# Carton-stacking robot arm

**Who needs it**
Small packing firms stack pallets by hand and lack staff. They want a robot arm that works beside people without a fence.

**The job**
- Cartons up to 7 kg and 300 mm tall, with tops of 300 x 200 mm or more. They stand tight together, so only the top is free.
- Conveyor and pallet stand at 90° round the arm. Cartons go down in any direction; either end may lead.
- Some cartons come off tracks that slope to any side.

**Performance**
- Payload 10 kg, picking tool included, at 1300 mm reach, held there without time limit
- Joints near the foot 120°/s; from the elbow on 180°/s
- Repeats within ±0.5 mm
- Lets a carton go within 0.2 s

**Safety**
- ISO 10218-1 and ISO/TS 15066
- After a power cut at standstill, the arm sinks 50 mm at most
- A stop, or loss of power or air, must not drop the carton
- One person can move the unpowered arm by hand to free someone

**Site and interfaces**
- Indoors, cardboard dust, IP54
- 35 kg at most with picking tool, for two people to carry
- Stand: four M8 on a 170 mm circle, two 8 mm dowels on the same circle
- Tool face: ISO 9409-1-50-4-M6, with an eight-pin M8 socket giving 24 V, 600 mA
- Our existing control cabinet: 48 V DC fused at 20 A, a separate 48 V control supply of 1 A, serial bus; typical draw 350 W
- Compressed air at 6 bar

**Business**
- 3,000 a year
- Works cost €9,000 at most, without cabinet
- We assemble robots and run a small machine shop. Tooling may cost €400,000. Assembly is by hand at benches; no unit lifted there may exceed 15 kg.

The designer's answer:

**What the load asks of each joint**

I start with the arm level at 1300 mm. The payload alone loads the shoulder with 10 x 9.81 x 1.3 = 128 Nm. With my estimate of the arm's own weight, the total is about 250 Nm at the shoulder and 120 Nm at the elbow. The brief lets the arm stand like that without limit, so continuous torque has to cover it, not peak torque.

At the wrist the worst case is a tall carton on a tool turned level. Its centre then lies about 330 mm from the first wrist axis: 10 x 9.81 x 0.33 = 32 Nm, plus a few for the wrist itself.

**Six joints, three sizes**

Level stacking needs only four axes, and a parallelogram arm would keep the tool level by itself. It cannot follow tracks that slope to any side, so I take six axes. Motors in the shoulder with belts to the wrist would lighten the forearm, but the belts would have to cross every joint that turns. I put motor, reducer, brake, encoders and drive board into each joint instead. The cost aim and the hand assembly settle it: two large, one medium and three small joints repeat three designs, and each is built and run in alone at a bench. The heaviest weighs about 7 kg by estimate.

The upper arm is 612 mm from axis to axis, the forearm 572.3 mm, and the last axis stands 115.7 mm further out. Together they make 1300 mm with the tool pointing down. An unpowered counterpart at the elbow carries the forearm beside the upper arm, 234.8 mm away, so that it can fold to 160° either way. At 127.8 mm it would clear too, but only 127.8 - 55 - 43 = 29.8 mm would remain between the tubes. A finger has room there; a hand does not. At 234.8 mm there remain 234.8 - 59 - 55.6 = 120.2 mm even where straps and hose lie in the gap, room for an arm by ISO 13854.

**Turning without backlash**

A planetary reducer with 3 arc minutes of play would move the tool by 1300 x 0.00087 = 1.1 mm, which breaks the ±0.5 mm. Strain wave units have practically no play, and their hollow middle lets the wires through. I buy sizes 32, 25 and 17 with their crossed roller bearings, at 101:1.

At 75 % efficiency the large motor gives 3.7 x 101 x 0.75 = 280 Nm continuously, against 250. The medium gives 140 Nm against 120, and the small is rated at 51 Nm against about 36. Peaks are 330, 150 and 56 Nm. The stretched shoulder therefore has only 80 Nm left to accelerate with. The joint speeds need 2020 rpm from the large motors and 3030 rpm from the others.

An absolute encoder reads each output. At 19 bits one step is 0.016 mm at full reach. A second encoder on the motor shaft lets the controller compare the two.

**Housings and tubes**

The 142 mm reducer sits in a 150 mm barrel, which leaves 4 mm of wall. Milling that housing from solid would start with a block of about 11 kg. Pressure die casting does not take the sand core that the inner rooms need. So housings and counterpart are gravity die cast in A356 round a sand core, then machined at the seats and painted. The foot is cast in the same alloy.

The links are drawn 6063-T6 tubes. The upper one is 110 mm across with a 3 mm wall. At its bored end, 250 Nm gives 250,000 / 24,200 = 10 MPa, so stiffness decides and not strength: an 80 mm tube with the same wall would bend 2.7 times as much. Turned 6061-T6 flanges are bonded into the ends. Over the shoulder flange's 30 mm sleeve the glue sees 250,000 / (π x 52.2² x 30) = 1 MPa.

All connections are alike: a spigot enters a lip, radial screws clamp it, and a dowel in a slot sets the angle. A PTFE ring and a rubber ring cover the screws. At the forearm's root ten M5 screws at 8 kN hold 0.15 x 8000 x 10 x 0.036 / 2 = 216 Nm by friction, against the elbow's 150 Nm peak. At the same stress, the upper arm's M4 at the elbow hold 186 Nm and the wrist's M3 64 Nm. Hard stops, at 2.3 x 101 = 232 Nm and 0.67 x 101 = 68 Nm before the brakes slip, are more than that, so all three connections need larger or more screws before release, and then a test.

**Stopping without power**

A friction brake strong enough for the motor shaft would need a large coil round it. Instead a spring lifts a hardened pin into the way of a four-armed steel star, and a solenoid of 19 x 14 mm pushes it clear. The star is clamped between linings by disc springs, so it slips before a hard stop harms the reducer. In the large joint that is 440 N x 2 x 0.35 x 16.1 mm = 5 Nm, or 505 Nm at the output. Star and pressure plate are blanked, hardened and ground, because their thickness sets the spring force.

The price is free travel. The motor can turn almost a quarter before an arm meets the pin, which is 0.9° at the joint: 20 mm at full reach from the shoulder, and 11 mm from the elbow.

**Wires inside, air outside**

Slip rings would cost money and wear. The wires twist instead, in a tube through each hollow motor shaft, gripped at both ends. Over 140 mm in a large joint, one full turn asks only 1.4 mm more length of the outer wires. The supply wires and their contacts bear the cabinet's 20 A fuse. A separate 48 V rail feeds brakes and gate drivers, so a turning motor cannot keep the brakes open.

The air hose is 10 mm thick and the wrist's wire tube has an 8 mm bore, so the hose runs outside under four straps, with slack loops at base, elbow and wrist. Its fitting limits the last joint to ±120° with this gripper.

**Holding a carton by its top**

Clamps need free sides, so the gripper uses vacuum. Fourteen 34 mm cups cover 250 x 110 mm, inside the smallest carton top. At 0.4 bar they pull 14 x 908 x 0.04 = 508 N, against 69 N of carton. Two flat plates with a die-cut foam gasket between them make the air channels, which costs far less than drilled passages. A normally open supply valve keeps the ejector sucking when power fails, and a non-return valve holds the vacuum when air fails, as long as every cup seals. A blow-off valve fills the 46 cm³ in about 0.06 s. A foam bumper covers the plates' edges.

**Building and opening it**

Each joint is run in alone. The arm then grows upward from the foot: screws go in, rings are pulled over them, wires are plugged in, and the moulded PC-ABS caps close on foam gaskets. Gripper and hose come last. For service, three to six M3 screws open a joint's cap. The plugs lie right under it, in open bays of the heat sink, and the drive board is below that.

**Check against the brief**

The model lacks the air tank with its non-return valve and pressure switch and the battery box with its foot switch, its elbow still folds to 160° instead of 149°, its brake stars have four arms instead of six, and its hose fitting is not yet moved or guarded, all taken up below. Three connections still have the screws found too weak above.

- Payload, reach and holding: met on calculated torque, 280 against 250 Nm at the shoulder. Heating is to be tested.
- Speeds: met by motor rating. The 20 A fuse allows 960 W and one large motor alone gives 780 W, so the joints cannot all give full power together.
- Repeatability: to be tested.
- Carton size: met where the neighbours are no taller, since the bumper overhangs the smallest top by 33 mm at each end. Whether taller ones occur is to be asked of the buyer; bumper and carrier plate would then have to shrink below 300 mm. 7 kg: met with a gripper estimated at 1.9 kg.
- Any direction: met; the gripper is alike at both ends, and 240° of swing exceeds the 180° needed. Sloping tracks: met by the sixth axis.
- 90° between conveyor and pallet: the joint turns 360° each way; the hose loop is to be tested.
- Letting go in 0.2 s: to be tested with the valve's own delay.
- Sinking 50 mm at most: missed if friction is left out. In stopping the fall the clutches slip 20 x 250 / (505 - 250) = 20 mm at the shoulder and 11 x 120 / (232 - 120) = 12 mm at the elbow, which with the free travel makes 63 mm. The star has to get six arms, for 63 x 4 / 6 = 42 mm, and the drop is then to be tested.
- Keeping the carton: missed if the air fails while a cup is open, and otherwise to be tested on leaky cardboard. An open cup leaks up to 9 l/min of the ejector's 60. If the air fails, that fills the 46 cm³ in 0.3 s and the carton drops, so before release the arm needs an air tank behind a non-return valve at the stand, to feed the ejector until the carton is down, and a pressure switch ahead of that valve, to tell the arm to set it down. The tank's size is to be worked out, also for a power cut that stops the compressor too, when the carton has to be taken off by hand.
- Moving by hand: to be tested. Against shut brakes the base needs 505 / 1.3 = 390 N at full reach, lifting at the shoulder takes still more, and the elbow is little easier. With the cap off, a finger on the solenoid's knob frees a joint, but someone must hold the arm. So a 48 V, 1 A battery box with a foot switch and a joint selector comes with the arm and is kept at the stand. It plugs into the base connector in place of the cabinet's cable, feeds the control supply and tells one drive board at a time to free its brake, so that one person has both hands for the arm. One coil and the boards take 0.48 + 0.3 = 0.78 A before converter losses. The arm must be lifted before the switch is pressed, since the coil cannot pull the pin clear while the arm's weight leans on it: 250 / 1.3 = 192 N at the shoulder, the weight of 20 kg, plus the reducer's drag, which is to be measured with one person lifting the stretched arm.
- ISO 10218-1 and ISO/TS 15066: to be tested. Contact with people is sensed through motor current, and the gap between the tubes has room for an arm. Folded to 160° with the gripper turned away, the wrist clears base and shoulder by 209 - 117 - 73 = 19 mm, which catches a hand. Before release, the controller's safety limit has to stop the elbow at 149° either way, where 319 - 117 - 73 = 129 mm remain; the model's stacking moves fold it to 117° at most. Whether the wrist also clears the foot, and both with the gripper turned otherwise, is to be tried. The gripper's hose fitting comes within 25 mm of wrist 2 and can catch a hand too, so it has to be moved or guarded.
- IP54 and 350 W: to be tested.
- Mass: not shown, since 32.2 kg is an estimate less than a tenth below 35 kg; the parts have to be weighed before release. Bench units: met, about 7 kg against 15 kg, if the arm is built up on a trolley and not lifted there.
- Stand, tool face and air: met, by four 8.5 mm holes and two 8 mm dowel seats on 170 mm, four M6 on 50 mm, and a 6 bar ejector. Cabinet: to be tested, since its 1 A control supply is nearly used up when the last brake is pulled in: 0.48 A for that coil, 0.15 A for the five held ones, and 0.3 A for the boards before converter losses, which must stay below 0.07 A. Its bus is taken as RS-485, which the buyer has yet to confirm. Tool socket: to be tested; its 24 V has to come from a converter on the tool board.
- Works cost and tooling: not costed. Both have to be worked out for 3,000 a year, against €9,000 and €400,000. Three joint sizes, castings, drawn tubes and flat gripper plates serve them.

design.py (build123d, millimetres) builds the pieces and their assembly, and ends with product, the parts list, where each made piece names the folder of its shop programs. Part 1 of 3:

FILE: design.py
"""Six-axis collaborative arm, 10 kg at 1300 mm, with a vacuum gripper for palletizing cartons."""

import math
from functools import cache

from build123d import *


class Sizes:
    """A set of named sizes."""

    def __init__(self, **sizes):
        vars(self).update(sizes)


# ---------------------------------------------------------------- Axes and pose
SHOULDER_HEIGHT = 181
UPPER_ARM, FOREARM = 612, 572.3
SHOULDER_OFFSET, ELBOW_OFFSET, WRIST_OFFSET, TOOL_OFFSET = 176, 234.8, 115.7, 92.2  # the elbow's leaves 120 between the tubes, straps and hose included
LEAN, DROOP = 7.5, 31.5  # upper arm from upright, forearm below level
FOOT_TURN, GRIPPER_TURN = -53, -6
ELBOW_FOLD = 160  # each way from straight; module and wires allow 360, but further on the wrist meets base and shoulder; before release the controller's safety limit has to be 149, which leaves room for an arm
GRIPPER_SWING = 120  # the controller's safety limit on wrist 3 with this gripper: its hose fitting stays 25 from wrist 2
RATIO = 101

# ---------------------------------------------------------------- Standard parts
PITCH = {2: 0.4, 3: 0.5, 4: 0.7, 5: 0.8, 6: 1}
CLEARANCE = {2: 2.4, 3: 3.4, 4: 4.5, 5: 5.5, 6: 6.6}
CAP_HEAD = {2: (3.8, 2), 3: (5.5, 3), 4: (7, 4), 5: (8.5, 5), 6: (10, 6)}  # ISO 4762: across, high
BUTTON_HEAD = {3: (5.7, 1.65), 4: (7.6, 2.2), 5: (9.5, 2.75), 6: (10.5, 3.3)}  # ISO 7380
WASHER = {3: (6, 0.5), 4: (8, 0.8), 5: (9, 1), 6: (11, 1.6)}  # ISO 10673, small series, captive
G18, G18_PITCH = 9.73, 0.907  # ISO 228 G1/8
BOND, PRESS, LEAD_IN, STOCK = 0.025, 0.02, 0.5, 1.5  # glue line and interference a side, chamfer, machining stock
PILOT_PLAY, SLIP, PASS = 0.01, 0.025, 0.05  # play a side: of a centring seat, of a sliding one, and where a bearing passes over its shaft

# ---------------------------------------------------------------- Connections: a spigot in a lip, radial screws, two rings over them
LARGE_RING = Sizes(r=75, band=13, spigot=65, flat=68, screw=6, length=14, count=10, rim=55)
MEDIUM_RING = Sizes(r=58, band=11, spigot=50, flat=52.8, screw=4, length=10, count=10, rim=42.5)
FOREARM_RING = Sizes(r=45, band=11, spigot=36, flat=39, screw=5, length=12, count=10, rim=28)
SMALL_RING = Sizes(r=45, band=9, spigot=37.5, flat=40.5, screw=3, length=8, count=8, rim=32.5)
LIP_SINK, LIP_GAP, SPIGOT_PLAY, SHOULDER = 2, 0.3, 0.04, 2.5
POCKET_CORNER, SLIDE_RING, RING_PROUD = 2.5, 1, 0.3
KEY, KEY_LONG, KEY_PROUD, KEY_SEAT, KEY_SLOT = 5, 10, 4, 4.98, 5.04  # a dowel in the spigot and a slot in the lip clock each connection

# ---------------------------------------------------------------- Caps
CAP_SLANT, CAP_WALL = 20, 2
BEAD, BEAD_HIGH, SKIRT, WELL, WELL_RUN = 1.5, 4, 0.8, 6.6, 12
GASKET_FREE, GASKET, GASKET_WIDE = 3, 2, 3.2

# ---------------------------------------------------------------- Inside of every joint
PLATE, PILLAR, BOARD, SPACER, SINK, GROMMET = 4, 15, 1.6, 4, 3, 0.5
CLIP, CLIP_GROOVE, CLIP_DEEP, CLIP_PROUD, CLIP_LAND = 1, 1.1, 0.3, 1.2, 1.5  # retaining rings at both ends of the motor shaft
ROTOR_COLLAR, WAVE_WASHER, WAVE_FREE, TRACK_CONE, LINER = 2, 1, 1.9, 2, 0.3
RETAINER, RETAINER_NIP, RETAINER_SCREWS, BEARING_SHOULDER = 1.5, 0.15, 4, 1.5  # the rear bearing stands proud of its seat by the nip
NOSE_SEAL, CAM_PRESS = 4, 0.012  # section of the seal on the shaft's nose; the wave generator's H6/r5, a side
GROOVE_WIDE, GROOVE_DEEP = 1.4, 0.8  # of an O-ring's cord
STAR, STAR_ARMS, STAR_ARM, LINING, PRESSURE_PLATE, DISC_CONE, HUB, HUB_PILOT = 2, 4, 5, 0.6, 1.5, 0.3, 3.5, 1  # a lining counts with its adhesive film
PIN, PIN_COLLAR, PIN_ROOT, PIN_STROKE = 5, 11, 0.8, 2.5
SPRING_D, SPRING_WIRE, SPRING_COILS, SPRING_FREE, SPRING_LONG = 7.2, 0.4, 3, 9.5, 3  # 1.1 N with the brake on, 1.8 N with it off
SOLENOID_D, SOLENOID_LONG, SOLENOID_THREAD, POLE, ARMATURE_D, ARMATURE, PUSH_ROD, KNOB = 19, 14, 10, 5, 8, 5, 3, 7
CODE_RING, READER, READER_SCREWS, READER_GAP, COLLAR = 2, 2, 12, 0.4, 4.6
ENCODER_CHIP, POLE_PAIRS = (5, 5, 0.9), 32  # the motor's code ring has so many pairs on its outer track, and one less on its inner
TUBE_BEARING, BEARING_FLANGE, HUB_SEAT = 4, 0.8, 13.5  # flanged ball bearings of the 67 series; the turned length of the wire tube
FET, FET_PITCH = (6, 5, 1), (8.5, 7.5)
TUBE_SOCKET_AT, MOTOR_SOCKET_AT, ENCODER_CHIP_AT = 112, 250, 90  # degrees from the port
SOLENOID_AT, READER_AT, BRIDGE_AT, SET_SCREW_AT = 160, 210, 305, 195
SIGNAL_SOCKET_HIGH, SIDE_SOCKET_HIGH = 7.3, 4.3  # JST GH, mated
FINGER, BAY_CORNER, SIGNAL_BAY, SIGNAL_SOCKETS, BUS_BAY, BUS_ASIDE = 12, 4, 34, (-10.5, 3.5), 16, 17  # the heat sink's bays, and where the sockets stand in them
HOLDER_HIGH, HOLDER_TOP, HOLDER_BOSS, HOLDER_SCREWS, HOLDER_PILOT, HOLDER_CORE, HOLDER_ARM = 15.5, 2, 4.4, 6.4, (1.6, 5), 2.4, (8.5, 10)
TIE, TIE_WIDE, TIE_HEAD, TIE_AT, TIE_STUD, TIE_RIB, TIE_EDGE = 1, 2.5, 3.5, 5, 4, 0.08, 6
BUSH, BUSH_COLLAR, BUSH_SQUEEZE = 6, 1, 0.2
CONTACT_D, CONTACT_HIGH, CONTACT_HOLE, CONTACT_PITCH = 5, 14, 3.75, 7  # single 3.5 mm round contacts, mated
LEG_PITCH, LEG_HOLE, PEG_HOLE, PEGS = 5.7, 1.8, 3, ((3.2, -8), (3.2, 8))  # Molex Mega-Fit header


def module(**sizes):
    """One size of joint. Its origin is where the port's axis meets the joint's; +z points to the cap, +x to the port."""
    m = Sizes(**sizes)
    m.r, m.slant = m.ring.r, CAP_SLANT
    m.room = m.r - m.wall
    m.spigot_end = -m.out - m.ring.band
    m.seal_floor, m.gear_face = -m.out + m.seal + 0.2, -m.out + m.seal + 1
    m.ledge = m.gear_face + m.gear_long
    m.race = m.ledge - m.race_long
    m.relief = m.brim_bolts - m.bolt / 2 - 4
    m.nose, m.tip = m.gear_face + 1.5, m.gear_face - NOSE_SEAL + 1
    m.tube_end = m.gear_face - m.web - m.boss
    m.floor = m.ledge + m.bulkhead
    m.iron = m.floor + 1 + m.winding
    m.seat = m.iron + m.stack + m.winding + m.headroom
    m.deck = m.seat + PLATE
    m.tail = m.deck - m.recess
    m.front_bearing, m.rear_bearing = m.floor - m.bearing_wide, m.tail - m.bearing_wide
    m.washer_seat = m.front_bearing - WAVE_WASHER
    m.star = m.deck + SPRING_LONG + PIN_STROKE
    m.pressure_plate = m.star - LINING - PRESSURE_PLATE
    m.spring_seat = m.pressure_plate - 2 * (m.discs * m.disc_spring[2] + DISC_CONE)
    m.hub = m.star + STAR + LINING
    m.clips = m.nose + CLIP_LAND, m.hub + HUB
    m.board = m.deck + PILLAR
    m.sink = m.board + BOARD + SPACER
    m.sink_top = m.sink + SINK
    m.tube_top = m.sink_top + READER + READER_GAP + CODE_RING + COLLAR
    m.cap_seat = m.sink_top + m.post
    m.tip_d, m.end_d, m.middle_d = m.shaft - 3, m.shaft - 2, m.shaft + 2.5
    m.boss_r = m.tip_d / 2 + NOSE_SEAL + 4
    m.lead_r = m.stator + m.lead_bend
    m.riser = m.socket_r + 2 * m.bend
    m.disc, m.throat = m.room - 1.5, m.shaft / 2 + 1.5
    m.bearing_seat = m.bearing_d + 0.01  # H6
    m.retainer_screws, m.retainer_r = m.code_d / 2 + 3, m.code_d / 2 + 5.8
    m.track_r = m.ring.spigot + 1
    m.reader_r, m.holder_r, m.signal_r = m.code_d / 2 + 4.5, m.code_d / 2 + 2.8, m.disc - 5
    m.hub_bore, m.out_ring_bore = m.tube - 0.5, m.code_d - 8
    m.chip_r = POLE_PAIRS * m.encoder.pole / math.pi - m.encoder.tracks / 2
    m.turn = math.ceil(3 * m.tube_wire)
    m.sink_bore = m.tube_bearing[2] - 0.01  # M7
    return m


# Motor encoders: a nonius chip lies flat over its ring's face, with a row of Hall cells above each of the two tracks
ARM_ENCODER = Sizes(piece="Motor encoder chip", chip="iC-MU200", pole=2, tracks=4, outside=44.5, bore=29)
WRIST_ENCODER = Sizes(piece="Wrist encoder chip", chip="iC-MU150", pole=1.5, tracks=3.6, outside=34, bore=20)

# The first line of each is the outside
LARGE = module(
    name="Large", ring=LARGE_RING, out=85, port=78, rim=55, top=89, taper=1.5, edge=8, pillar_r=65, pillars=range(30, 360, 60),
    wall=4, seal=6, web=8, bulkhead=7, post=30, seal_r=72, disc_spring=(39.6, 25.5, 0.5), discs=4, disc_newtons=110, tube_bearing=(6704, 20, 27),
    gear=32, gear_r=71, gear_long=42, race_long=26, race_r=58, roller=3.5, spline_r=55, pitch_r=40.5, cam_wide=14,
    bolt=5, bolt_long=35, brim_bolts=66, spline_bolts=50, gear_grams=(190, 720, 560, 430, 260),
    stator=50, rotor=29, stack=35, winding=7, headroom=3, motor="780 W, 3.7 Nm rated, 4.4 peak", amps=21, motor_grams=(1180, 390),
    shaft=25, shaft_bore=19, bearing=6805, bearing_d=37, bearing_wide=7, inner_d=28.8, shaft_seal=(33, 4), tube=17, tube_bore=14, code_d=39,
    encoder=ARM_ENCODER, pin_r=29.5, recess=4, plate_boss=26.5, wave=0.5, boss=2, cord=1.5, face_ring=87, bay_at=180, tube_wire=3.2,
    plug="Mega-Fit 23 A", socket=(12.4, 14.2, 26), socket_r=42, wire=3.2, bend=11, lead=2.4, lead_bend=8, rated=280, peak=330, speed=120)
MEDIUM = module(
    name="Medium", ring=MEDIUM_RING, out=66, port=64, rim=43, top=69.5, taper=4, edge=8, pillar_r=48, pillars=range(45, 360, 90),
    wall=4, seal=5, web=6, bulkhead=5.5, post=15, seal_r=56, disc_spring=(31.7, 20.4, 0.4), discs=3, disc_newtons=81, tube_bearing=(6703, 17, 23),
    gear=25, gear_r=55, gear_long=34, race_long=23, race_r=45, roller=2.5, spline_r=42.5, pitch_r=32, cam_wide=10,
    bolt=4, bolt_long=30, brim_bolts=51, spline_bolts=38.5, gear_grams=(90, 350, 270, 200, 130),
    stator=42.5, rotor=26, stack=25, winding=5.5, headroom=2.5, motor="590 W, 1.85 Nm rated, 2 peak", amps=13, motor_grams=(590, 250),
    shaft=20, shaft_bore=15, bearing=6804, bearing_d=32, bearing_wide=7, inner_d=23.8, shaft_seal=(28, 4), tube=14, tube_bore=11, code_d=34,
    encoder=ARM_ENCODER, pin_r=28.5, recess=2, plate_boss=22.5, wave=0.4, boss=4, cord=1.5, face_ring=67, bay_at=186, tube_wire=2.2,
    plug="Micro-Fit Plus 13 A", socket=(7.4, 9.6, 18), socket_r=31.5, wire=2.6, bend=9, lead=2, lead_bend=6.5, rated=140, peak=150, speed=180)
SMALL = module(
    name="Small", ring=SMALL_RING, out=53.5, port=53.2, rim=33, top=56, taper=1.5, edge=5, pillar_r=35.5, pillars=range(60, 360, 120),
    wall=3.5, seal=4, web=5, bulkhead=4.5, post=16, seal_r=42.5, disc_spring=(29.7, 17.4, 0.4), discs=1, disc_newtons=83, tube_bearing=(6702, 15, 21),
    gear=17, gear_r=40, gear_long=26.5, race_long=19, race_r=30.5, roller=2, spline_r=30, pitch_r=21.5, cam_wide=8,
    bolt=3, bolt_long=25, brim_bolts=37, spline_bolts=27, gear_grams=(45, 180, 120, 60, 45),
    stator=30, rotor=17.5, stack=13, winding=3.5, headroom=2.5, motor="220 W, 0.69 Nm rated, 0.75 peak", amps=5, motor_grams=(175, 55),
    shaft=17, shaft_bore=12, bearing=6803, bearing_d=26, bearing_wide=5, inner_d=19.9, shaft_seal=(23, 3), tube=11, tube_bore=8, code_d=29,
    encoder=WRIST_ENCODER, pin_r=24.5, recess=2, plate_boss=15.5, wave=0.3, boss=4, cord=1, face_ring=46, bay_at=221, tube_wire=2.2,
    plug="Micro-Fit 8.5 A", socket=(7.4, 9.6, 18), socket_r=24.5, wire=2.2, bend=7.5, lead=1.6, lead_bend=5.5, rated=51, peak=56, speed=180)
BRIM, BRIM_BOLTS, SPLINE_BOLTS, SLEEVE, RIB = 3, 12, 16, 3.5, 6.5
SHAFT_FLAT, TAIL_FLAT, TUBE_FLAT = 0.4, 0.8, 0.2
NECK_SCREW_X = 50

# ---------------------------------------------------------------- Foot: four M8 on a 170 circle, two 8 mm dowel seats
FOOT_R, FOOT_SKIRT, FOOT_MOUTH = 95, 12, 76
FOOT_HIGH = SHOULDER_HEIGHT + LARGE.spigot_end
FOOT_BOLTS, FOOT_HOLE, FOOT_DOWEL, DOWEL_DEEP = 85, 8.5, 8, 10
SCALLOP_R, SCALLOP_AT, SCALLOP_FLOOR = 21, 97.5, 22
INLET_Z, INLET_FACE, INLET_THREAD, INLET_SPOT = 14, 90, 16, 22
EARTH_R, EARTH_AT, EARTH_POCKET, EARTH_Z, LUG = 80, 22, 16, 10, 0.8

# ---------------------------------------------------------------- Tubes and elbow counterpart
UPPER_TUBE = Sizes(r=55, bore=52, seat=52.25, seat_deep=32)
FOREARM_TUBE = Sizes(r=43, bore=40.5, seat=40.75, seat_deep=27)
SHOULDER_END = Sizes(ring=LARGE_RING, tube=UPPER_TUBE, collar=20, sleeve=30, wire=MEDIUM.wire)  # wire: what is tied inside the sleeve
ELBOW_END = Sizes(ring=MEDIUM_RING, tube=UPPER_TUBE, collar=5, sleeve=25, wire=MEDIUM.wire)
COUNTER_END = Sizes(ring=FOREARM_RING, tube=FOREARM_TUBE, collar=3, sleeve=25, wire=None)
WRIST_END = Sizes(ring=SMALL_RING, tube=FOREARM_TUBE, collar=3, sleeve=20, wire=SMALL.wire)
LOCK_SCREW, SLEEVE_WALL = 10, 4
COUNTER = Sizes(r=58, room=54, port=62, rim=51, top=61, taper=3, edge=5, slant=0, pillar_r=48, pillars=MEDIUM.pillars, cap_seat=51, flange=8, mouth=43)
COUNTER.low = -ELBOW_OFFSET - MEDIUM.spigot_end
UPPER_TUBE.start = LARGE.port + LARGE_RING.band + SHOULDER_END.collar
UPPER_TUBE.long = UPPER_ARM - UPPER_TUBE.start - MEDIUM.port - MEDIUM_RING.band - ELBOW_END.collar
FOREARM_TUBE.start = COUNTER.port + FOREARM_RING.band + COUNTER_END.collar
FOREARM_TUBE.long = FOREARM - FOREARM_TUBE.start - SMALL.port - SMALL_RING.band - WRIST_END.collar

# ---------------------------------------------------------------- Tool flange: ISO 9409-1-50-4-M6, from its face upward
TOOL_HIGH = TOOL_OFFSET + SMALL.spigot_end
TOOL_BOSS, TOOL_STEP, TOOL_RECESS, TOOL_BOLTS, TOOL_DOWEL, TOOL_THREAD = 63, 6.5, 31.5, 25, 6, 9.8
TOOL_FLOOR, TOOL_BOARD_R, TOOL_BOARD_SCREWS = 14, 29, 22
TOOL_LOOP, TOOL_POWER_Y, TOOL_BUS_Y = 8, 18, -13.5  # where the harness loops round to its two sockets
XT30, XT30_PITCH, XT30_HOLE = (21, 10, 5.2), 5, 1.9  # side-entry power socket, mated
TOOL_SOCKET_Z, TOOL_SOCKET_AT, TOOL_FLAT, TOOL_FLAT_HIGH = 21, 225, 43.5, 12
TOOL_SEAM_Z, TOOL_SEAM, TOOL_SEAM_DEEP = 28, 0.8, 0.5  # the fine groove below the flat ring

# ---------------------------------------------------------------- Gripper, from the tool face downward
BUMPER, BUMPER_CORNER, BUMPER_WALL, BUMPER_LOW = (366, 186), 55, 30, -41.5
BUMPER_CREST = ((0, 2), (100, 8), (190, 0))  # height of its wavy top along its length
CARRIER, CARRIER_CORNER = (326, 146, 4), 35
MANIFOLD, MANIFOLD_CORNER, CUP_PLATE, CHANNEL, COVER = (264, 104), 12, 5, 2.5, 5
CHANNEL_FREE, STOP_D, ACCESS, DOWEL_SEAT, STUD = 4, 10, 12, 5.98, 12
SPIGOT_HIGH, SPIGOT_SHANK, RESTRICTOR = 5, 16, 1
CUP_D, CUP_HIGH, CUP_PITCH, CUP_COUNT = 34, 28, 36, 7
CUP_ROWS, CHANNEL_WIDE = 76, 12
CUPS = [((k - CUP_COUNT // 2) * CUP_PITCH, y) for y in (-CUP_ROWS / 2, CUP_ROWS / 2) for k in range(CUP_COUNT)]
POSTS = [(-120, 0), (120, 0), (-44, -20), (-44, 20), (44, -20), (44, 20)]
COVER_TOP = BUMPER_LOW + CUP_PLATE + CHANNEL + COVER
EJECTOR_AT, EJECTOR_D, EJECTOR_TOP, EJECTOR_INLET = (-62, 8), 20, 36, 29
VALVE_BLOCK, VALVE, VALVE_PITCH = (22, 80, 22), (24, 10, 15), 12
ELBOW_FITTING_AT, FITTING_TOP, FITTING_OUTLET = (-90, -10), 46, 35

# ---------------------------------------------------------------- Hose and straps: place along the tube, width, side of the hose, its slant
HOSE, STRAP, STRAP_LAP = 10, 2, 55  # a strap's end laps over it by so many degrees
STRAPS = {"Shoulder strap": Sizes(tube=UPPER_TUBE, at=179, wide=20, side=-90, slant=-28),
          "Upper strap": Sizes(tube=UPPER_TUBE, at=475, wide=20, side=180, slant=0),
          "Elbow strap": Sizes(tube=FOREARM_TUBE, at=130, wide=30, side=-90, slant=0),
          "Wrist strap": Sizes(tube=FOREARM_TUBE, at=454, wide=25, side=-115, slant=-25)}


# ================================================================ Shared features
def sin(a):
    return math.sin(math.radians(a))


def cos(a):
    return math.cos(math.radians(a))


def tan(a):
    return math.tan(math.radians(a))


def polar(r, a):
    return r * cos(a), r * sin(a)


def chamfered(corners):
    """The outline through corners (r, z); a third number breaks that corner."""
    points = []
    for k, (r, z, *size) in enumerate(corners):
        for other in (corners[k - 1], corners[(k + 1) % len(corners)]) if size else ():
            share = size[0] / math.dist((r, z), other[:2])
            points.append((r + (other[0] - r) * share, z + (other[1] - z) * share))
        points += [] if size else [(r, z)]
    return points


def turned(corners, blend=0):
    """A body of revolution about z, with all its edges rounded by blend."""
    with BuildPart() as body:
        with BuildSketch(Plane.XZ) as section:
            Polygon(*chamfered(corners), align=None)
            if blend:
                fillet([v for v in section.vertices() if v.X > 0.1], blend)
        revolve(axis=Axis.Z)
    return body.part


def ring(inner, outer, low, high, edge=0):
    edge = [edge] if edge else []
    return turned([(inner, low, *edge), (outer, low, *edge), (outer, high, *edge), (inner, high, *edge)])


def rod(d, low, high):
    return ring(0, d / 2, low, high)


def blind_hole(d, deep, core=None, drilled=None):
    """A hole from z = 0 downward: d to deep, then the drill's size, ending in its 118 degree point."""
    core, drilled = core or d - PITCH[d], drilled or deep + 2 * PITCH[d]
    return turned([(0, 0), (0, -drilled - core / 2 * tan(31)), (core / 2, -drilled), (core / 2, -deep), (d / 2, -deep), (d / 2, 0)])


def radial(r, z, angle):
    """A place on a cylinder, its z pointing outward."""
    return Location(Plane((*polar(r, angle), z), (0, 0, 1), (*polar(1, angle), 0)))


def slanted(z, angle):
    return Plane((0, 0, z), (cos(angle), 0, sin(angle)), (-sin(angle), 0, cos(angle)))


def oval(r, z, angle):
    """Where a plane that rises toward the port cuts a cylinder."""
    return slanted(z, angle) * Face(Wire(Edge.make_ellipse(r / cos(angle), r)))


def screw_angles(c):
    return [(k + 0.5) * 360 / c.count for k in range(c.count)]


def pocket_wide(c):
    return WASHER[c.screw][0] + 2 * POCKET_CORNER + 1


def slot_floor(c):
    return (c.band - KEY) / 2 - 0.5


def pillar_places(m):
    return [polar(m.pillar_r, a) for a in m.pillars]


def bolt_places(r, count):
    return [polar(r, (k + 0.5) * 360 / count) for k in range(count)]


@cache
def lip(c):
    """The lip of a connection, standing on z = 0: a bore for the spigot, a pocket for each screw's head, and the dowel's slot."""
    high = c.band - LIP_GAP
    with BuildPart() as part:
        add(turned([(c.spigot, 0), (c.r - LIP_SINK, 0), (c.r - LIP_SINK, high), (c.spigot, high, LEAD_IN)]))
        with BuildSketch():
            with PolarLocations(c.flat + 5, c.count, screw_angles(c)[0]):
                RectangleRounded(10, pocket_wide(c), POCKET_CORNER)
        extrude(amount=high, mode=Mode.SUBTRACT)
        with Locations(*[radial(c.flat, c.band / 2, a) for a in screw_angles(c)]):
            Cylinder(CLEARANCE[c.screw] / 2, 10, mode=Mode.SUBTRACT)
        with BuildSketch(Plane.XY.offset(slot_floor(c))):
            Rectangle(c.r, KEY_SLOT, align=(Align.MIN, Align.CENTER))
        extrude(amount=high, mode=Mode.SUBTRACT)
    return part.part


def spigot_holes(c, end):
    """The threads round a spigot, and the seat of its dowel."""
    holes = [(KEY_SEAT, 0), *[(c.screw, a) for a in screw_angles(c)]]
    return [radial(c.rim, end + c.band / 2, a) * rod(d, -1, c.spigot - c.rim + 1) for d, a in holes]


def tee(m, low, reach):
    """A barrel along z and a neck of the same size along x, in one skin: the blend is tight in the crotch and wide on the flanks."""
    r, flank, w = m.r, 0.4 * m.r, cos(45)
    nape, crotch = (2, 1.5), (m.out - r - 1, m.port - r - 0.5)  # how far the blend runs along barrel and neck
    with BuildPart() as barrel:
        add(Rot(Z=180) * rod(2 * r, low, m.top))
        with BuildSketch(Plane.XZ):
            Polygon((0, flank), (0, -flank), (2 * r, flank - 2 * (r + crotch[0])), (2 * r, 2 * (r + nape[0]) - flank), align=None)
        extrude(amount=2 * r, both=True, mode=Mode.SUBTRACT)
    with BuildPart() as neck:
        with BuildSketch(Plane.YZ):
            Circle(r)
        extrude(amount=reach)
        with BuildSketch(Plane.XZ):
            Polygon((flank, 0), (2 * (r + nape[1]) - flank, 2 * r), (-1, 2 * r), (-1, -2 * r), (2 * (r + crotch[1]) - flank, -2 * r), align=None)
        extrude(amount=2 * r, both=True, mode=Mode.SUBTRACT)
    faces = [*barrel.faces().filter_by(GeomType.CYLINDER), *barrel.faces().filter_by(Axis.Z),
             *neck.faces().filter_by(GeomType.CYLINDER), neck.faces().sort_by(Axis.X)[-1]]
    for y in (r, -r):
        arcs = []
        for way, (dz, dx) in ((1, nape), (-1, crotch)):
            crown = [(r, way * (r + dz)), (r, way * r), (r + dx, way * r)]
            side = [(0, y, way * flank), (0, y, 0), (flank, y, 0)]
            rows = [[(x, 0, z) for x, z in crown], [(x, y, z) for x, z in crown], side]
            faces.append(Face.make_bezier_surface(rows, [[1, w, 1], [w, w * w, w], [1, w, 1]]))
            arcs.append(Edge.make_bezier(*side, weights=[1, w, 1]))
        faces.append(Face(Wire([*arcs, Edge.make_line((0, y, -flank), (0, y, flank))])))
    return Solid(Shell(faces)).fix()


# ================================================================ Joint: made pieces
def rib_floor(m):
    """Top of the bulkhead where the reducer's screws run through it."""
    return m.race + m.bolt_long + 0.5


def housing_rooms(m, past):
    """The cored rooms of a housing (gear room, motor room with sleeve and ribs, port, wire window), running past its three ends."""
    gear, bore, boss = m.gear_r - STOCK, m.stator - STOCK, m.bearing_d / 2 + 4
    boss_low = m.washer_seat - m.shaft_seal[1] - 3
    with BuildPart() as motor_room:
        with BuildSketch(Plane.XY.offset(rib_floor(m)).rotated((0, 0, m.pillars[0]))) as pockets:
            Circle(m.room)
            Circle(m.stator + SLEEVE, mode=Mode.SUBTRACT)
            with PolarLocations(m.pillar_r, len(m.pillars)):
                Rectangle(m.r / 2, RIB, mode=Mode.SUBTRACT)
            fillet(pockets.vertices(), 3)
        extrude(amount=m.seat + STOCK - rib_floor(m))
        fillet(motor_room.edges().group_by(Axis.Z)[0], 1.5)
        add(Rot(Z=m.pillars[0]) * turned([(0, m.floor), (bore, m.floor, 1.5), (bore, m.seat + STOCK), (m.room, m.seat + STOCK), (m.room, m.top + past), (0, m.top + past)]))
    with BuildPart() as rooms:
        with BuildSketch(Plane.YZ.offset(0.66 * m.r)):
            Circle(m.ring.spigot - SHOULDER)
        extrude(amount=m.port + m.ring.band + past - 0.66 * m.r)
        Cylinder(m.r, 2 * m.r, rotation=(0, 0, 180), mode=Mode.SUBTRACT)
        with BuildSketch(Plane.YZ.offset(m.room - 3)):
            with Locations((0, m.r / 4)):
                RectangleRounded(0.4 * m.r, 0.75 * m.r - 7, 6, align=(Align.CENTER, Align.MIN))
        extrude(amount=m.wall + 3.5)
        add(motor_room.part)
        with Locations(radial(m.stator + 1, m.seat, MOTOR_SOCKET_AT)):  # notch in the sleeve for the motor leads
            Box(2 * (m.winding + m.headroom) + 1, lead_way(m) + 1, SLEEVE + 6)
        add(turned([(0, -m.out - past), (gear, -m.out - past), (gear, m.ledge - STOCK, 1), (m.relief + 1.5, m.ledge - STOCK), (m.relief - 1, m.ledge + 1),
                    (boss, m.ledge + 1, 1.5), (boss, boss_low, 1), (m.throat - 1, boss_low), (m.throat - 1, m.floor + 1), (0, m.floor + 1)]))
    return rooms.part


def output_seats(m):
    """Seats of the output seal (H8) and of the reducer (H7, for its h7 pilot), each with its lead-in and shoulder."""
    return [(m.seal_r + LEAD_IN, -m.out), (m.seal_r, -m.out + LEAD_IN), (m.seal_r, m.seal_floor),
            (m.gear_r + 0.3, m.seal_floor), (m.gear_r, m.seal_floor + 0.3), (m.gear_r, m.ledge)]


@cache
def make_housing(m):
    seal_d, seal_wide = m.shaft_seal
    bearing_low = m.washer_seat
    with BuildPart() as part:
        add(tee(m, -m.out, m.port))
        split(bisect_by=slanted(m.rim, m.slant), keep=Keep.BOTTOM)
        add(Plane.YZ.offset(m.port) * lip(m.ring))
        add(housing_rooms(m, 5), mode=Mode.SUBTRACT)
        add(turned([(m.relief, -m.out), *output_seats(m), (m.relief, m.ledge)]), mode=Mode.SUBTRACT)
        # Throat for the shaft, and seats of shaft seal, front bearing, stator and rear plate
        add(turned([(0, m.nose), (m.throat, m.nose), (m.throat, bearing_low - seal_wide - 0.5), (seal_d / 2, bearing_low - seal_wide - 0.5), (seal_d / 2, bearing_low),
                    (m.bearing_seat / 2, bearing_low), (m.bearing_seat / 2, m.floor - LEAD_IN), (m.bearing_d / 2 + 1, m.floor + 1 - LEAD_IN),
                    (m.bearing_d / 2 + 1, m.iron), (m.stator, m.iron), (m.stator, m.seat, LEAD_IN), (m.disc + 1, m.seat), (m.disc + 1, m.top), (0, m.top)]),
            mode=Mode.SUBTRACT)
        with BuildSketch(Plane.XY.offset(m.ledge)):
            with Locations(*bolt_places(m.brim_bolts, BRIM_BOLTS)):
                Circle(m.bolt / 2)
        extrude(amount=rib_floor(m) + 2 - m.ledge, mode=Mode.SUBTRACT)
        add([Pos(x, y, m.seat) * blind_hole(3, 8) for x, y in pillar_places(m)], mode=Mode.SUBTRACT)
        if m.name == "Small":
            add(Pos(NECK_SCREW_X, 0, m.r + 0.1) * blind_hole(3, 6), mode=Mode.SUBTRACT)
    return part.part


def dome(m, inset):
    """The cap's crown from its slanted rim to its flat top, or with inset the room under it."""
    low, high = m.rim + (-2 if inset else BEAD_HIGH - 1), m.top - inset
    r = m.r + 0.4 - inset
    rows = [(r - m.taper - (m.edge - inset / 2) * (1 - cos(a)), 0.74 + 0.26 * sin(a) / sin(80)) for a in range(0, 81, 20)]
    sections = [oval(across, low + (high - low) * share, math.degrees(math.atan(tan(m.slant) * (1 - share)))) for across, share in rows]
    with BuildPart() as part:
        loft([oval(r, low, m.slant), sections[0]])
        loft(sections)
    return part.part


def cap_outside(m):
    """Crown, bead round the rim, the raised pad on the back, and a well for each screw."""
    with BuildPart() as part:
        add(dome(m, 0))
        loft([oval(m.r + BEAD, m.rim - SKIRT, m.slant), oval(m.r + BEAD - 0.05, m.rim + BEAD_HIGH, m.slant)])
        if m.slant:
            back = m.rim - m.r * tan(m.slant)
            with BuildSketch(Plane((-m.r, 0, back + 2))):
                Rectangle(1.8, 0.2 * m.r)
            with BuildSketch(Plane((-m.r + m.taper - 0.4, 0, back + 0.7 * (m.top - back)))):
                Rectangle(1.8, 0.16 * m.r)
            loft()
        with BuildSketch(Plane.XY.offset(m.cap_seat + CAP_WALL)):
            add(well_outlines(m, WELL))
        extrude(amount=m.top - m.cap_seat, taper=-1.5, mode=Mode.SUBTRACT)
        add([Pos(x, y) * rod(CLEARANCE[3], m.cap_seat, m.top) for x, y in pillar_places(m)], mode=Mode.SUBTRACT)
    return part.part


def well_outlines(m, wide):
    """On a joint's cap the wells run out through the shoulder; on the counterpart's flat cap they are round."""
    with BuildSketch() as wells:
        with PolarLocations(m.pillar_r + (WELL_RUN / 2 if m.slant else 0), len(m.pillars), m.pillars[0]):
            if m.slant:
                SlotCenterToCenter(WELL_RUN, wide)
            else:
                Circle(wide / 2)
    return wells.sketch


def cap_inside(m):
    """The room under the cap, with the rebate for gasket and housing, less a boss under each well."""
    with BuildPart() as part:
        add(dome(m, CAP_WALL))
        with BuildSketch(Plane.XY.offset(m.cap_seat)):
            add(well_outlines(m, WELL + 3))
        extrude(amount=m.top - m.cap_seat, taper=-1.5, mode=Mode.SUBTRACT)
        with BuildPart():
            loft([oval(m.r + 0.3, m.rim - 3, m.slant), oval(m.r + 0.2, m.rim + GASKET / cos(m.slant), m.slant)])
            Cylinder(m.r - GASKET_WIDE - 1.5, 4 * m.top, mode=Mode.SUBTRACT)
    return part.part


@cache
def make_cap(m):
    with BuildPart() as part:
        add(cap_outside(m))
        add(cap_inside(m), mode=Mode.SUBTRACT)
    return part.part


def make_cap_gasket(m):
    """Self-adhesive closed-cell foam, stuck into the cap's rebate and squeezed to GASKET when the cap's bosses land."""
    with BuildPart() as part:
        with BuildSketch():
            Ellipse(m.r / cos(m.slant), m.r)
            Ellipse((m.r - GASKET_WIDE) / cos(m.slant), m.r - GASKET_WIDE, mode=Mode.SUBTRACT)
        extrude(amount=GASKET_FREE)
    return part.part


def pilot_groove(m):
    """Radius, start and end of the O-ring's groove in the output flange's rim."""
    return m.spline_r + GROOVE_DEEP * m.cord, m.gear_face + 1, m.gear_face + 1 + GROOVE_WIDE * m.cord


def output_flange_section(m):
    """The seal's track stands above the spigot, so that the lip clears the cross holes; a rim centres on the circular spline's outside.
    In the middle lies the seat of the nose seal (H8), and under it a boss for the wire tube."""
    c, web, pilot, rim = m.ring, m.gear_face - m.web, m.spline_r + PILOT_PLAY, pilot_groove(m)[2] + 1.3
    bore, seal, floor = m.tube / 2 - 0.5, m.tip_d / 2 + NOSE_SEAL, m.gear_face - NOSE_SEAL
    return [(bore, m.tube_end), (m.boss_r, m.tube_end), (m.boss_r, web), (c.rim, web), (c.rim, m.spigot_end, LEAD_IN), (c.spigot - SPIGOT_PLAY, m.spigot_end, LEAD_IN),
            (c.spigot - SPIGOT_PLAY, -m.out), (m.track_r, -m.out + TRACK_CONE), (m.track_r, rim, LEAD_IN), (pilot, rim, LEAD_IN),
            (pilot, m.gear_face), (seal, m.gear_face, LEAD_IN), (seal, floor), (bore, floor, 0.2)]


def make_output_flange(m):
    with BuildPart() as part:
        add(turned(output_flange_section(m)))
        add(ring(m.spline_r - 1, *pilot_groove(m)), mode=Mode.SUBTRACT)
        with Locations(*[(x, y, m.gear_face) for x, y in bolt_places(m.spline_bolts, SPLINE_BOLTS)]):
            Hole(CLEARANCE[m.bolt] / 2)
        add(spigot_holes(m.ring, m.spigot_end), mode=Mode.SUBTRACT)
    return part.part


def wire_tube_section(m):
    """Drawn tube with a seat turned on each end: tight in the output flange, sliding in the encoder hub."""
    step, seat, shoulder, slide = m.gear_face - NOSE_SEAL, m.tube / 2 - 0.5 + PRESS, m.tube_top - HUB_SEAT, m.hub_bore / 2 - SLIP
    return [(m.tube_bore / 2, m.tube_end, 0.4), (seat, m.tube_end, 0.3), (seat, step), (m.tube / 2, step), (m.tube / 2, shoulder), (slide, shoulder),
            (slide, m.tube_top, 0.3), (m.tube_bore / 2, m.tube_top, 0.4)]


def make_wire_tube(m):
    """Pressed square into the output flange, at a set angle to its dowel; the flat clocks the encoder hub."""
    with BuildPart() as part:
        add(turned(wire_tube_section(m)))
        with Locations((m.hub_bore / 2 - TUBE_FLAT, 0, m.tube_top)):
            Box(2, m.tube, COLLAR, align=(Align.MIN, Align.CENTER, Align.MAX), mode=Mode.SUBTRACT)
    return part.part


def ground_seats(m):
    """Radius, start and end on the motor shaft: nose seal's track, the land that starts the wave generator and its seat, shaft seal's track, both bearings (k5), brake hub."""
    bearing, groove, track = m.shaft / 2 + 0.003, clip_grooves(m)[0], m.nose + m.cam_wide
    return [(m.tip_d / 2, m.tip, m.nose), (m.end_d / 2 - PILOT_PLAY, m.nose, groove), (m.end_d / 2 + CAM_PRESS, groove, track),
            (m.shaft / 2 - PASS, track, m.front_bearing), (bearing, m.front_bearing, m.floor),
            (bearing, m.rear_bearing, m.tail), (m.end_d / 2 + PRESS, m.hub, m.clips[1] + CLIP + CLIP_LAND)]


def motor_shaft_section(m):
    """Between the ground seats lie the rotor's collar and seat, and the tail that carries the star's clutch."""
    (tip, *_), (land, _, groove), (nose, _, cam), (track, *_), (seat, *_), _, (end, _, top) = ground_seats(m)
    middle, collar, tail = m.middle_d / 2 - BOND, m.middle_d / 2 + 1.25, m.shaft / 2 - 1.5 * PASS
    return [(m.shaft_bore / 2, m.tip), (tip - 0.3, m.tip), (tip, m.tip + 0.8), (tip, m.nose), (land, m.nose + LEAD_IN), (land, groove - 0.3), (nose, groove + 0.3),
            (nose, cam), (track, cam, 0.3), (track, m.front_bearing - 1), (seat, m.front_bearing), (seat, m.floor),
            (middle, m.floor, 0.3), (middle, m.iron - ROTOR_COLLAR), (collar, m.iron - ROTOR_COLLAR, 0.3), (collar, m.iron), (middle, m.iron),
            (middle, m.rear_bearing, 0.3), (seat, m.rear_bearing), (seat, m.tail), (tail, m.tail + 1), (tail, m.hub, 0.2), (end, m.hub), (end, top, 0.3), (m.shaft_bore / 2, top)]


def clip_grooves(m):
    """The middle of each retaining ring's groove."""
    return [z + CLIP / 2 for z in m.clips]


def make_motor_shaft(m):
    with BuildPart() as part:
        add(turned(motor_shaft_section(m)))
        with Locations((m.end_d / 2 - SHAFT_FLAT, 0, m.nose)):
            Box(2, m.end_d, m.cam_wide - 0.3, align=(Align.MIN, Align.CENTER, Align.MIN), mode=Mode.SUBTRACT)
        with Locations((m.shaft / 2 - TAIL_FLAT, 0, m.pressure_plate - 1)):  # drives the pressure plate
            Box(2, m.end_d, PILLAR, align=(Align.MIN, Align.CENTER, Align.MIN), mode=Mode.SUBTRACT)
        add([ring(m.end_d / 2 - CLIP_DEEP, m.shaft, z - CLIP_GROOVE / 2, z + CLIP_GROOVE / 2) for z in clip_grooves(m)], mode=Mode.SUBTRACT)
    return part.part


def rear_plate_section(m):
    """The rear bearing stands on a shoulder, under a recess for its retainer."""
    pilot, seat, throat, low = m.stator - PILOT_PLAY, m.bearing_seat / 2, m.bearing_d / 2 - 2, m.rear_bearing - BEARING_SHOULDER
    recess, floor = m.retainer_r + 0.2, m.tail - RETAINER_NIP
    return [(throat, low), (m.plate_boss, low), (m.plate_boss, m.seat - 2), (pilot, m.seat - 2, LEAD_IN), (pilot, m.seat), (m.disc, m.seat, 0.3), (m.disc, m.deck),
            (recess, m.deck), (recess, floor), (seat, floor, LEAD_IN), (seat, m.rear_bearing), (throat, m.rear_bearing)]


def lead_way(m):
    """Width of the way for the three motor leads."""
    return round(3 * m.lead + 1.5)


def pin_place(m):
    return polar(m.pin_r, SOLENOID_AT)


def lead_place(m):
    return Rot(Z=MOTOR_SOCKET_AT) * Pos(m.lead_r, 0)


def retainer_places(m):
    return bolt_places(m.retainer_screws, RETAINER_SCREWS)


def make_rear_plate(m):
    """The notch is open at the rim, so the plate goes on beside the motor's leads with their plug on."""
    with BuildPart() as part:
        add(turned(rear_plate_section(m)))
        with Locations(*pillar_places(m)):
            Hole(CLEARANCE[3] / 2, m.top)
        with Locations(*retainer_places(m)):
            Hole(1, m.top)
        with BuildSketch(Plane.XY.offset(m.seat)):
            with Locations(lead_place(m)):
                SlotCenterPoint((10, 0), (0, 0), lead_way(m) + 2 * GROMMET)
        extrude(amount=PLATE, mode=Mode.SUBTRACT)
        with Locations(pin_place(m)):  # the brake pin's lower guide
            Hole(PIN / 2, m.top)
    return part.part


def make_bearing_retainer(m):
    """Clamps the rear bearing's outer ring on its shoulder."""
    with BuildPart() as part:
        with BuildSketch():
            Circle(m.retainer_r)
            Circle(m.bearing_d / 2 - 2, mode=Mode.SUBTRACT)
            with Locations(*retainer_places(m)):
                Circle(CLEARANCE[2] / 2, mode=Mode.SUBTRACT)
        extrude(amount=RETAINER)
    return part.part


def make_brake_star(m):
    """Its arms pass the brake pin's shank, and strike its collar."""
    with BuildPart() as part:
        with BuildSketch() as outline:
            Circle(m.code_d / 2 + 1)
            with PolarLocations(m.pin_r - PIN / 2 - 0.5, STAR_ARMS, SOLENOID_AT + 180 / STAR_ARMS):
                Rectangle(9, STAR_ARM, align=(Align.MAX, Align.CENTER))
            fillet([v for v in outline.vertices() if abs(v.Y) > 0.01], 1)
            Circle(m.shaft / 2 + PASS, mode=Mode.SUBTRACT)
        extrude(amount=STAR)
    return part.part


def make_pressure_plate(m):
    """Slides on the shaft's tail, and turns with its flat."""
    with BuildPart() as part:
        with BuildSketch():
            Circle(m.code_d / 2 + 0.5)
            Circle(m.shaft / 2 + PASS, mode=Mode.SUBTRACT)
            with Locations((m.shaft / 2 - TAIL_FLAT + PASS, 0)):
                Rectangle(2, 0.6 * m.shaft, align=(Align.MIN, Align.CENTER))
        extrude(amount=PRESSURE_PLATE)
    return part.part


def clutch_spacer_section(m):
    """From the rear bearing's inner ring to the disc springs."""
    bore, outside = m.shaft / 2, m.shaft / 2 + 1.4
    return [(bore, m.tail, 0.2), (outside, m.tail, 0.2), (outside, m.spring_seat), (bore, m.spring_seat)]


def make_clutch_spacer(m):
    return turned(clutch_spacer_section(m))


def brake_pin_section():
    """From the rear plate's top, drawn pushed down. Both ends stay in their guides over the whole stroke."""
    r, low, high = PIN / 2 - SLIP, -PLATE - 2, PILLAR + BOARD + SPACER + SINK
    return [(0, low), (r, low, LEAD_IN), (r, SPRING_LONG), (PIN_COLLAR / 2, SPRING_LONG), (PIN_COLLAR / 2, SPRING_LONG + STAR),
            (r, SPRING_LONG + STAR), (r, high, LEAD_IN), (0, high)]


def make_brake_pin():
    with BuildPart() as part:
        add(turned(brake_pin_section()))
        roots = part.edges().filter_by(GeomType.CIRCLE).filter_by_position(Axis.Z, SPRING_LONG - 1, SPRING_LONG + STAR + 1).sort_by(SortBy.RADIUS)[:2]
        fillet(roots, PIN_ROOT)
    return part.part


def brake_hub_section(m):
    bore, recess, pilot = m.end_d / 2, m.end_d / 2 + CLIP_PROUD + 0.4, m.encoder.bore / 2 - BOND
    return [(bore, 0, 0.3), (m.code_d / 2, 0, 0.3), (m.code_d / 2, HUB, 0.3), (pilot, HUB), (pilot, HUB + HUB_PILOT, 0.3), (recess, HUB + HUB_PILOT), (recess, HUB), (bore, HUB)]


def make_brake_hub(m):
    """Pressed on the shaft: the upper face of the star's clutch, and the seat of the motor encoder's ring."""
    return turned(brake_hub_section(m))


def encoder_hub_section(m):
    seat, collar, journal = m.out_ring_bore / 2 - BOND, m.out_ring_bore / 2 + 2, m.tube_bearing[1] / 2 + 0.003
    shoulder = m.sink_top + BEARING_FLANGE - m.tube_top
    return [(m.hub_bore / 2, shoulder - TUBE_BEARING, 0.3), (journal, shoulder - TUBE_BEARING, 0.3), (journal, shoulder), (journal + 1, shoulder), (journal + 1, shoulder + 0.5),
            (seat, shoulder + 0.5, 0.3), (seat, -COLLAR), (collar, -COLLAR, 0.3), (collar, 0), (m.hub_bore / 2, 0)]


def make_encoder_hub(m):
    """Runs in the heat sink's ball bearing, whose inner ring sets the reader's gap; its screw bears on the wire tube's flat."""
    with BuildPart() as part:
        add(turned(encoder_hub_section(m)))
        add(radial(0, -COLLAR / 2, SET_SCREW_AT) * rod(2, 0, m.code_d), mode=Mode.SUBTRACT)
    return part.part


def harness_places(m):
    """Where the harnesses from port and tube plug in: a plus contact on the +y side, and a minus contact."""
    return [Rot(Z=a) * Pos(m.socket_r, 0) for a in (0, TUBE_SOCKET_AT)]


def bus_places(m):
    """Their bus sockets, latches outward: beside the port's contacts, and at the board's edge beyond the tube's."""
    return [Pos(m.socket_r - 2.5, BUS_ASIDE), Rot(Z=TUBE_SOCKET_AT) * Pos(m.signal_r, 0)]


def holder_place(m):
    return Rot(Z=TUBE_SOCKET_AT) * Pos(m.holder_r, 0)


def holder_screw_places(m):
    return [holder_place(m) * Pos(0, y) for y in (-HOLDER_SCREWS / 2, HOLDER_SCREWS / 2)]


def motor_place(m):
    return Rot(Z=MOTOR_SOCKET_AT) * Pos(m.socket_r, 0)


def signal_places(m):
    """Brake and encoder sockets, latches outward, at the board's edge where it stands above the housing's slanted rim."""
    return [Rot(Z=m.bay_at + math.degrees(math.asin(y / m.signal_r))) * Pos(m.signal_r, 0) for y in SIGNAL_SOCKETS]


def bridge_place(m):
    return Rot(Z=BRIDGE_AT) * Pos(m.socket_r - 3, 0)


def fet_places(m):
    return [bridge_place(m) * Pos(i * FET_PITCH[0] / 2, k * FET_PITCH[1]) for k in (-1, 0, 1) for i in (1, -1)]


def reader_screw_places(m):
    return [Rot(Z=READER_AT) * Pos(m.reader_r, y) for y in (-READER_SCREWS / 2, READER_SCREWS / 2)]


def notched_disc(m, bore):
    """Outline of board and heat sink: holes for the pillars, notches for the harness and the motor leads."""
    with BuildSketch() as disc:
        Circle(m.disc)
        for r, angle, wide in ((m.riser - 3, 0, 3 * m.wire + 5), (m.lead_r - 3, MOTOR_SOCKET_AT, lead_way(m) + 2)):
            with PolarLocations(r + 15, 1, angle):
                RectangleRounded(30, wide, 2, mode=Mode.SUBTRACT)
        Circle(bore / 2, mode=Mode.SUBTRACT)
        with Locations(*pillar_places(m)):
            Circle(1.6, mode=Mode.SUBTRACT)
    return disc.sketch


def drive_board_outline(m):
    with BuildSketch() as board:
        add(notched_disc(m, m.tube + 2))
        with Locations(pin_place(m)):
            Circle(PIN / 2 + 1, mode=Mode.SUBTRACT)
    return board.sketch


def make_drive_board(m):
    with BuildPart() as part:
        extrude(drive_board_outline(m), BOARD)
        with Locations(*harness_places(m)):
            with GridLocations(0, 2 * CONTACT_PITCH, 1, 2):
                Hole(CONTACT_HOLE / 2)
        if m is LARGE:
            with Locations(motor_place(m)):
                with GridLocations(LEG_PITCH, LEG_PITCH, 2, 2):
                    Hole(LEG_HOLE / 2)
                with Locations(*PEGS):
                    Hole(PEG_HOLE / 2)
    return part.part


def heat_sink_outline(m, bore):
    """Bays that are open at the rim leave a finger's room at the latch and at the back of each signal plug."""
    contacts = 2 * (CONTACT_PITCH + BAY_CORNER)
    bays = [(harness_places(m)[0] * Pos(-BAY_CORNER, BAY_CORNER), contacts + 2 * BAY_CORNER, BAY_CORNER), (harness_places(m)[1] * Pos(-BAY_CORNER, 0), contacts, BAY_CORNER),
            (bus_places(m)[0] * Pos(2 - FINGER, 0), BUS_BAY, BAY_CORNER), (Rot(Z=m.bay_at) * Pos(m.signal_r - FINGER, 0), SIGNAL_BAY, BAY_CORNER),
            (motor_place(m) * Pos(-(m.socket[0] + SINK) / 2, 0), m.socket[1] + SINK, SINK / 2)]
    with BuildSketch() as plate:
        add(notched_disc(m, bore))
        for at, wide, corner in bays:
            with Locations(at):
                RectangleRounded(m.disc, wide, corner, align=(Align.MIN, Align.CENTER), mode=Mode.SUBTRACT)
        fillet([v for v in plate.vertices() if math.hypot(v.X, v.Y) > m.disc - 0.01], SINK / 2)
        fillet([v for v in plate.vertices() if v not in plate.edges().filter_by(GeomType.CIRCLE).vertices()], 1)
    return plate.sketch


def make_heat_sink(m):
    with BuildPart() as part:
        extrude(heat_sink_outline(m, m.sink_bore), SINK)
        with Locations(pin_place(m)):
            Hole(SOLENOID_THREAD / 2)
        with Locations(*reader_screw_places(m)):
            Hole(1)
        with Locations(*holder_screw_places(m)):
            Hole(CLEARANCE[2] / 2)
    return part.part


def holder_cores():
    """The bosses are cored from the top, down to the screws' pilot holes."""
    with BuildPart() as part:
        with BuildSketch(Plane.XY.offset(HOLDER_HIGH)):
            with GridLocations(0, HOLDER_SCREWS, 1, 2):
                Circle(HOLDER_CORE / 2)
        extrude(amount=HOLDER_PILOT[1] - HOLDER_HIGH, taper=0.7)
    return part.part

def make_harness_holder():
    """Two screw bosses carry an arm over the encoder hub; the harness is tied to it, so its twist ends before the plugs."""
    long, wide = HOLDER_ARM
    under = Plane.XY.offset(HOLDER_HIGH - HOLDER_TOP)
    with BuildPart() as part:
        with BuildSketch(under):
            SlotCenterToCenter(HOLDER_SCREWS, HOLDER_BOSS + 0.4, rotation=90)
            Rectangle(long - 1, wide, align=(Align.MAX, Align.CENTER))
            with Locations((1 - long, 0)):  # keeps the tie on
                SlotCenterToCenter(wide + 1, 2, rotation=90)
        extrude(amount=HOLDER_TOP)
        fillet(part.edges().group_by(Axis.Z)[-1], 0.8)
        with BuildSketch(under):
            with GridLocations(0, HOLDER_SCREWS, 1, 2):
                Circle(HOLDER_BOSS / 2)
            Rectangle(1.6, HOLDER_SCREWS)
        extrude(amount=HOLDER_TOP - HOLDER_HIGH, taper=0.7)
        with BuildSketch():
            with GridLocations(0, HOLDER_SCREWS, 1, 2):
                Circle(HOLDER_PILOT[0] / 2)
        extrude(amount=HOLDER_PILOT[1], taper=0.7, mode=Mode.SUBTRACT)
        add(holder_cores(), mode=Mode.SUBTRACT)
    return part.part


def make_slide_ring(c):
    """It stays clear of the radius at the lip's root."""
    return ring(c.r - LIP_SINK + 0.02, c.r - LIP_SINK + SLIDE_RING, LEAD_IN, c.band - LIP_GAP)


def make_flat_ring(c):
    """Tight on the slide ring, and captive between the two shoulders."""
    return ring(c.r - LIP_SINK + SLIDE_RING - 0.3, c.r + RING_PROUD, 0, c.band - 0.1)


def make_brake_spring():
    return ring(SPRING_D / 2 - SPRING_WIRE, SPRING_D / 2, 0, SPRING_LONG)


# ================================================================ Arm: made pieces
def foot_section():
    c = LARGE_RING
    return [(FOOT_MOUTH, 0), (FOOT_R, 0, LEAD_IN), (FOOT_R, FOOT_SKIRT), (c.r, FOOT_HIGH), (c.spigot - SHOULDER, FOOT_HIGH)]


def earth_place():
    """The bare face under the foot that the earth lug is screwed to."""
    return Rot(Z=EARTH_AT) * Pos(EARTH_R, 0, EARTH_Z) * Rot(X=180)


def make_foot():
    with BuildPart() as part:
        add(turned(foot_section()))
        add(Pos(0, 0, FOOT_HIGH) * lip(LARGE_RING))
        with BuildSketch(Plane.XY.offset(SCALLOP_FLOOR)):
            with Locations(*bolt_places(SCALLOP_AT, 4)):
                Circle(SCALLOP_R)
        extrude(amount=FOOT_HIGH, mode=Mode.SUBTRACT)
        with Locations(*bolt_places(FOOT_BOLTS, 4)):
            Hole(FOOT_HOLE / 2)
        add([Pos(0, y) * Rot(X=180) * blind_hole(FOOT_DOWEL, DOWEL_DEEP, FOOT_DOWEL - 0.2, DOWEL_DEEP + 0.5) for y in (-FOOT_BOLTS, FOOT_BOLTS)], mode=Mode.SUBTRACT)
        add(radial(INLET_FACE, INLET_Z, 0) * rod(INLET_SPOT, 0, 10), mode=Mode.SUBTRACT)
        add(radial(INLET_FACE, INLET_Z, 0) * rod(INLET_THREAD, -25, 0), mode=Mode.SUBTRACT)
        add([earth_place() * rod(EARTH_POCKET, 0, EARTH_Z), earth_place() * blind_hole(4, 9)], mode=Mode.SUBTRACT)
    return part.part


def tube_flange_section(e):
    """From z = 0: the spigot, the collar that shows, and the sleeve that is bonded into the tube."""
    c, top = e.ring, e.ring.band + e.collar
    sleeve, bore = e.tube.seat - 2 * BOND, e.tube.bore - SLEEVE_WALL
    inside = [(bore, top + 3), (c.rim, c.band)] if bore > c.rim else [(bore, top - 5), (c.rim, c.band + 6)]
    return [(c.rim, 0, LEAD_IN), (c.spigot - SPIGOT_PLAY, 0, LEAD_IN), (c.spigot - SPIGOT_PLAY, c.band), (c.r, c.band), (c.r, c.band + 1.5),
            (e.tube.r, top), (sleeve, top), (sleeve, top + e.sleeve, 1), (bore, top + e.sleeve, LEAD_IN), *inside]


def tube_tie_place(e):
    """The hole for the harness's tie in a flange's sleeve, in line with the joint's wire window; z points to the axis."""
    return radial(e.tube.bore - SLEEVE_WALL, e.ring.band + e.collar + e.sleeve - TIE_EDGE, 90) * Rot(X=180)


def make_tube_flange(e):
    with BuildPart() as part:
        add(turned(tube_flange_section(e)))
        add(spigot_holes(e.ring, 0), mode=Mode.SUBTRACT)
        add(radial(e.tube.bore, e.ring.band + e.collar + LOCK_SCREW, lock_side(e.tube)) * rod(3, -SLEEVE_WALL - 1, 1), mode=Mode.SUBTRACT)
        if e.wire:
            add(tube_tie_place(e) * rod(TIE_STUD, -SLEEVE_WALL - 1, 1), mode=Mode.SUBTRACT)
    return part.part


def lock_side(tube):
    """The screws that clock a tube's flanges face the same way on both tubes."""
    return 90 if tube is UPPER_TUBE else -90


def arm_tube_section(t):
    """Both ends are bored true for the flanges' glue line."""
    return [(t.seat, 0, LEAD_IN), (t.r, 0), (t.r, t.long), (t.seat, t.long, LEAD_IN),
            (t.seat, t.long - t.seat_deep), (t.bore, t.long - t.seat_deep - 1), (t.bore, t.seat_deep + 1), (t.seat, t.seat_deep)]


def make_arm_tube(t):
    with BuildPart() as part:
        add(turned(arm_tube_section(t)))
        with Locations(*[radial(t.r, z, lock_side(t)) for z in (LOCK_SCREW, t.long - LOCK_SCREW)]):
            Cylinder(CLEARANCE[3] / 2, 10, mode=Mode.SUBTRACT)
    return part.part


def counterpart_skin(low, high, reach):
    with BuildPart() as part:
        add(Rot(Z=180) * rod(2 * COUNTER.r, low - 5, 80))
        with BuildSketch(Plane.YZ):
            Circle(FOREARM_RING.r)
        extrude(amount=reach)
        fillet(part.edges().filter_by(GeomType.BSPLINE), 3.5)
        split(bisect_by=Plane.XY.offset(low))
        split(bisect_by=Plane.XY.offset(high), keep=Keep.BOTTOM)
    return part.part


def counterpart_rooms(past):
    k, throat, neck = COUNTER, MEDIUM_RING.spigot - SHOULDER, FOREARM_RING.spigot - SHOULDER
    low, reach = k.low - MEDIUM_RING.band - past, k.port + FOREARM_RING.band + past
    with BuildPart() as part:
        add(Rot(Z=180) * turned([(0, low), (throat, low), (throat, k.low + 2), (k.room, k.low + 10), (k.room, k.rim - k.flange - 5),
                                 (k.mouth, k.rim - k.flange), (k.mouth, k.rim + past), (0, k.rim + past)], blend=2))
        add(Plane.YZ * turned([(0, 0), (neck + 4, 0), (neck + 4, k.port - 12), (neck, k.port - 4), (neck, reach), (0, reach)]))
    return part.part


def make_counterpart():
    k = COUNTER
    with BuildPart() as part:
        add(counterpart_skin(k.low, k.rim, k.port))
        add(counterpart_rooms(5), mode=Mode.SUBTRACT)
        add(Pos(0, 0, k.low) * Rot(X=180) * lip(MEDIUM_RING))
        add(Plane.YZ.offset(k.port) * lip(FOREARM_RING))
        add([Pos(x, y, k.rim) * blind_hole(3, 6) for x, y in pillar_places(k)], mode=Mode.SUBTRACT)
    return part.part


def tool_flange_section():
    c = SMALL_RING
    return [(0, TOOL_STEP), (TOOL_RECESS / 2, TOOL_STEP), (TOOL_RECESS / 2, 0, LEAD_IN), (TOOL_BOSS / 2, 0, LEAD_IN), (TOOL_BOSS / 2, TOOL_STEP),
            (c.r, TOOL_STEP, 2.5), (c.r, TOOL_HIGH), (c.spigot - SHOULDER, TOOL_HIGH), (c.spigot - SHOULDER, TOOL_FLOOR), (0, TOOL_FLOOR)]


def tool_board_screws():
    return [polar(TOOL_BOARD_SCREWS, a) for a in (0, 180, 270)]


def make_tool_flange():
    with BuildPart() as part:
        add(turned(tool_flange_section()))
        add(Pos(0, 0, TOOL_HIGH) * lip(SMALL_RING))
        add(ring(SMALL.r - TOOL_SEAM_DEEP, SMALL.r + 1, TOOL_SEAM_Z - TOOL_SEAM / 2, TOOL_SEAM_Z + TOOL_SEAM / 2), mode=Mode.SUBTRACT)
        add([Pos(x, y) * Rot(X=180) * blind_hole(6, TOOL_THREAD) for x, y in bolt_places(TOOL_BOLTS, 4)], mode=Mode.SUBTRACT)
        add(Pos(0, TOOL_BOLTS) * Rot(X=180) * blind_hole(TOOL_DOWEL, 7, TOOL_DOWEL - 0.2, 7.5), mode=Mode.SUBTRACT)
        add([Pos(x, y, TOOL_FLOOR) * blind_hole(3, 7) for x, y in tool_board_screws()], mode=Mode.SUBTRACT)
        with Locations(radial(TOOL_FLAT, TOOL_SOCKET_Z, TOOL_SOCKET_AT)):  # flat and M8 x 1 thread of the tool socket
            Box(TOOL_FLAT_HIGH, 40, 5, align=(Align.CENTER, Align.CENTER, Align.MIN), mode=Mode.SUBTRACT)
            Cylinder(4, 20, mode=Mode.SUBTRACT)
    return part.part


def tool_board_outline():
    with BuildSketch() as board:
        Circle(TOOL_BOARD_R)
        with Locations(*tool_board_screws()):
            Circle(1.6, mode=Mode.SUBTRACT)
    return board.sketch


def tool_power_legs():
    """Midway between the legs of the tool board's power socket."""
    return TOOL_LOOP - XT30[0], TOOL_POWER_Y


def make_tool_board():
    with BuildPart() as part:
        extrude(tool_board_outline(), BOARD)
        with Locations(tool_power_legs()):
            with GridLocations(0, XT30_PITCH, 1, 2):
                Hole(XT30_HOLE / 2)
    return part.part


# ================================================================ Gripper: made pieces
def carrier_outline():
    with BuildSketch() as plate:
        RectangleRounded(*CARRIER[:2], CARRIER_CORNER)
        with Locations(*bolt_places(TOOL_BOLTS, 4)):
            Circle(CLEARANCE[6] / 2, mode=Mode.SUBTRACT)
        with Locations(*POSTS):
            Circle(CLEARANCE[5] / 2, mode=Mode.SUBTRACT)
        with Locations(EJECTOR_AT):
            Circle(EJECTOR_D / 2 + 5, mode=Mode.SUBTRACT)
    return plate.sketch
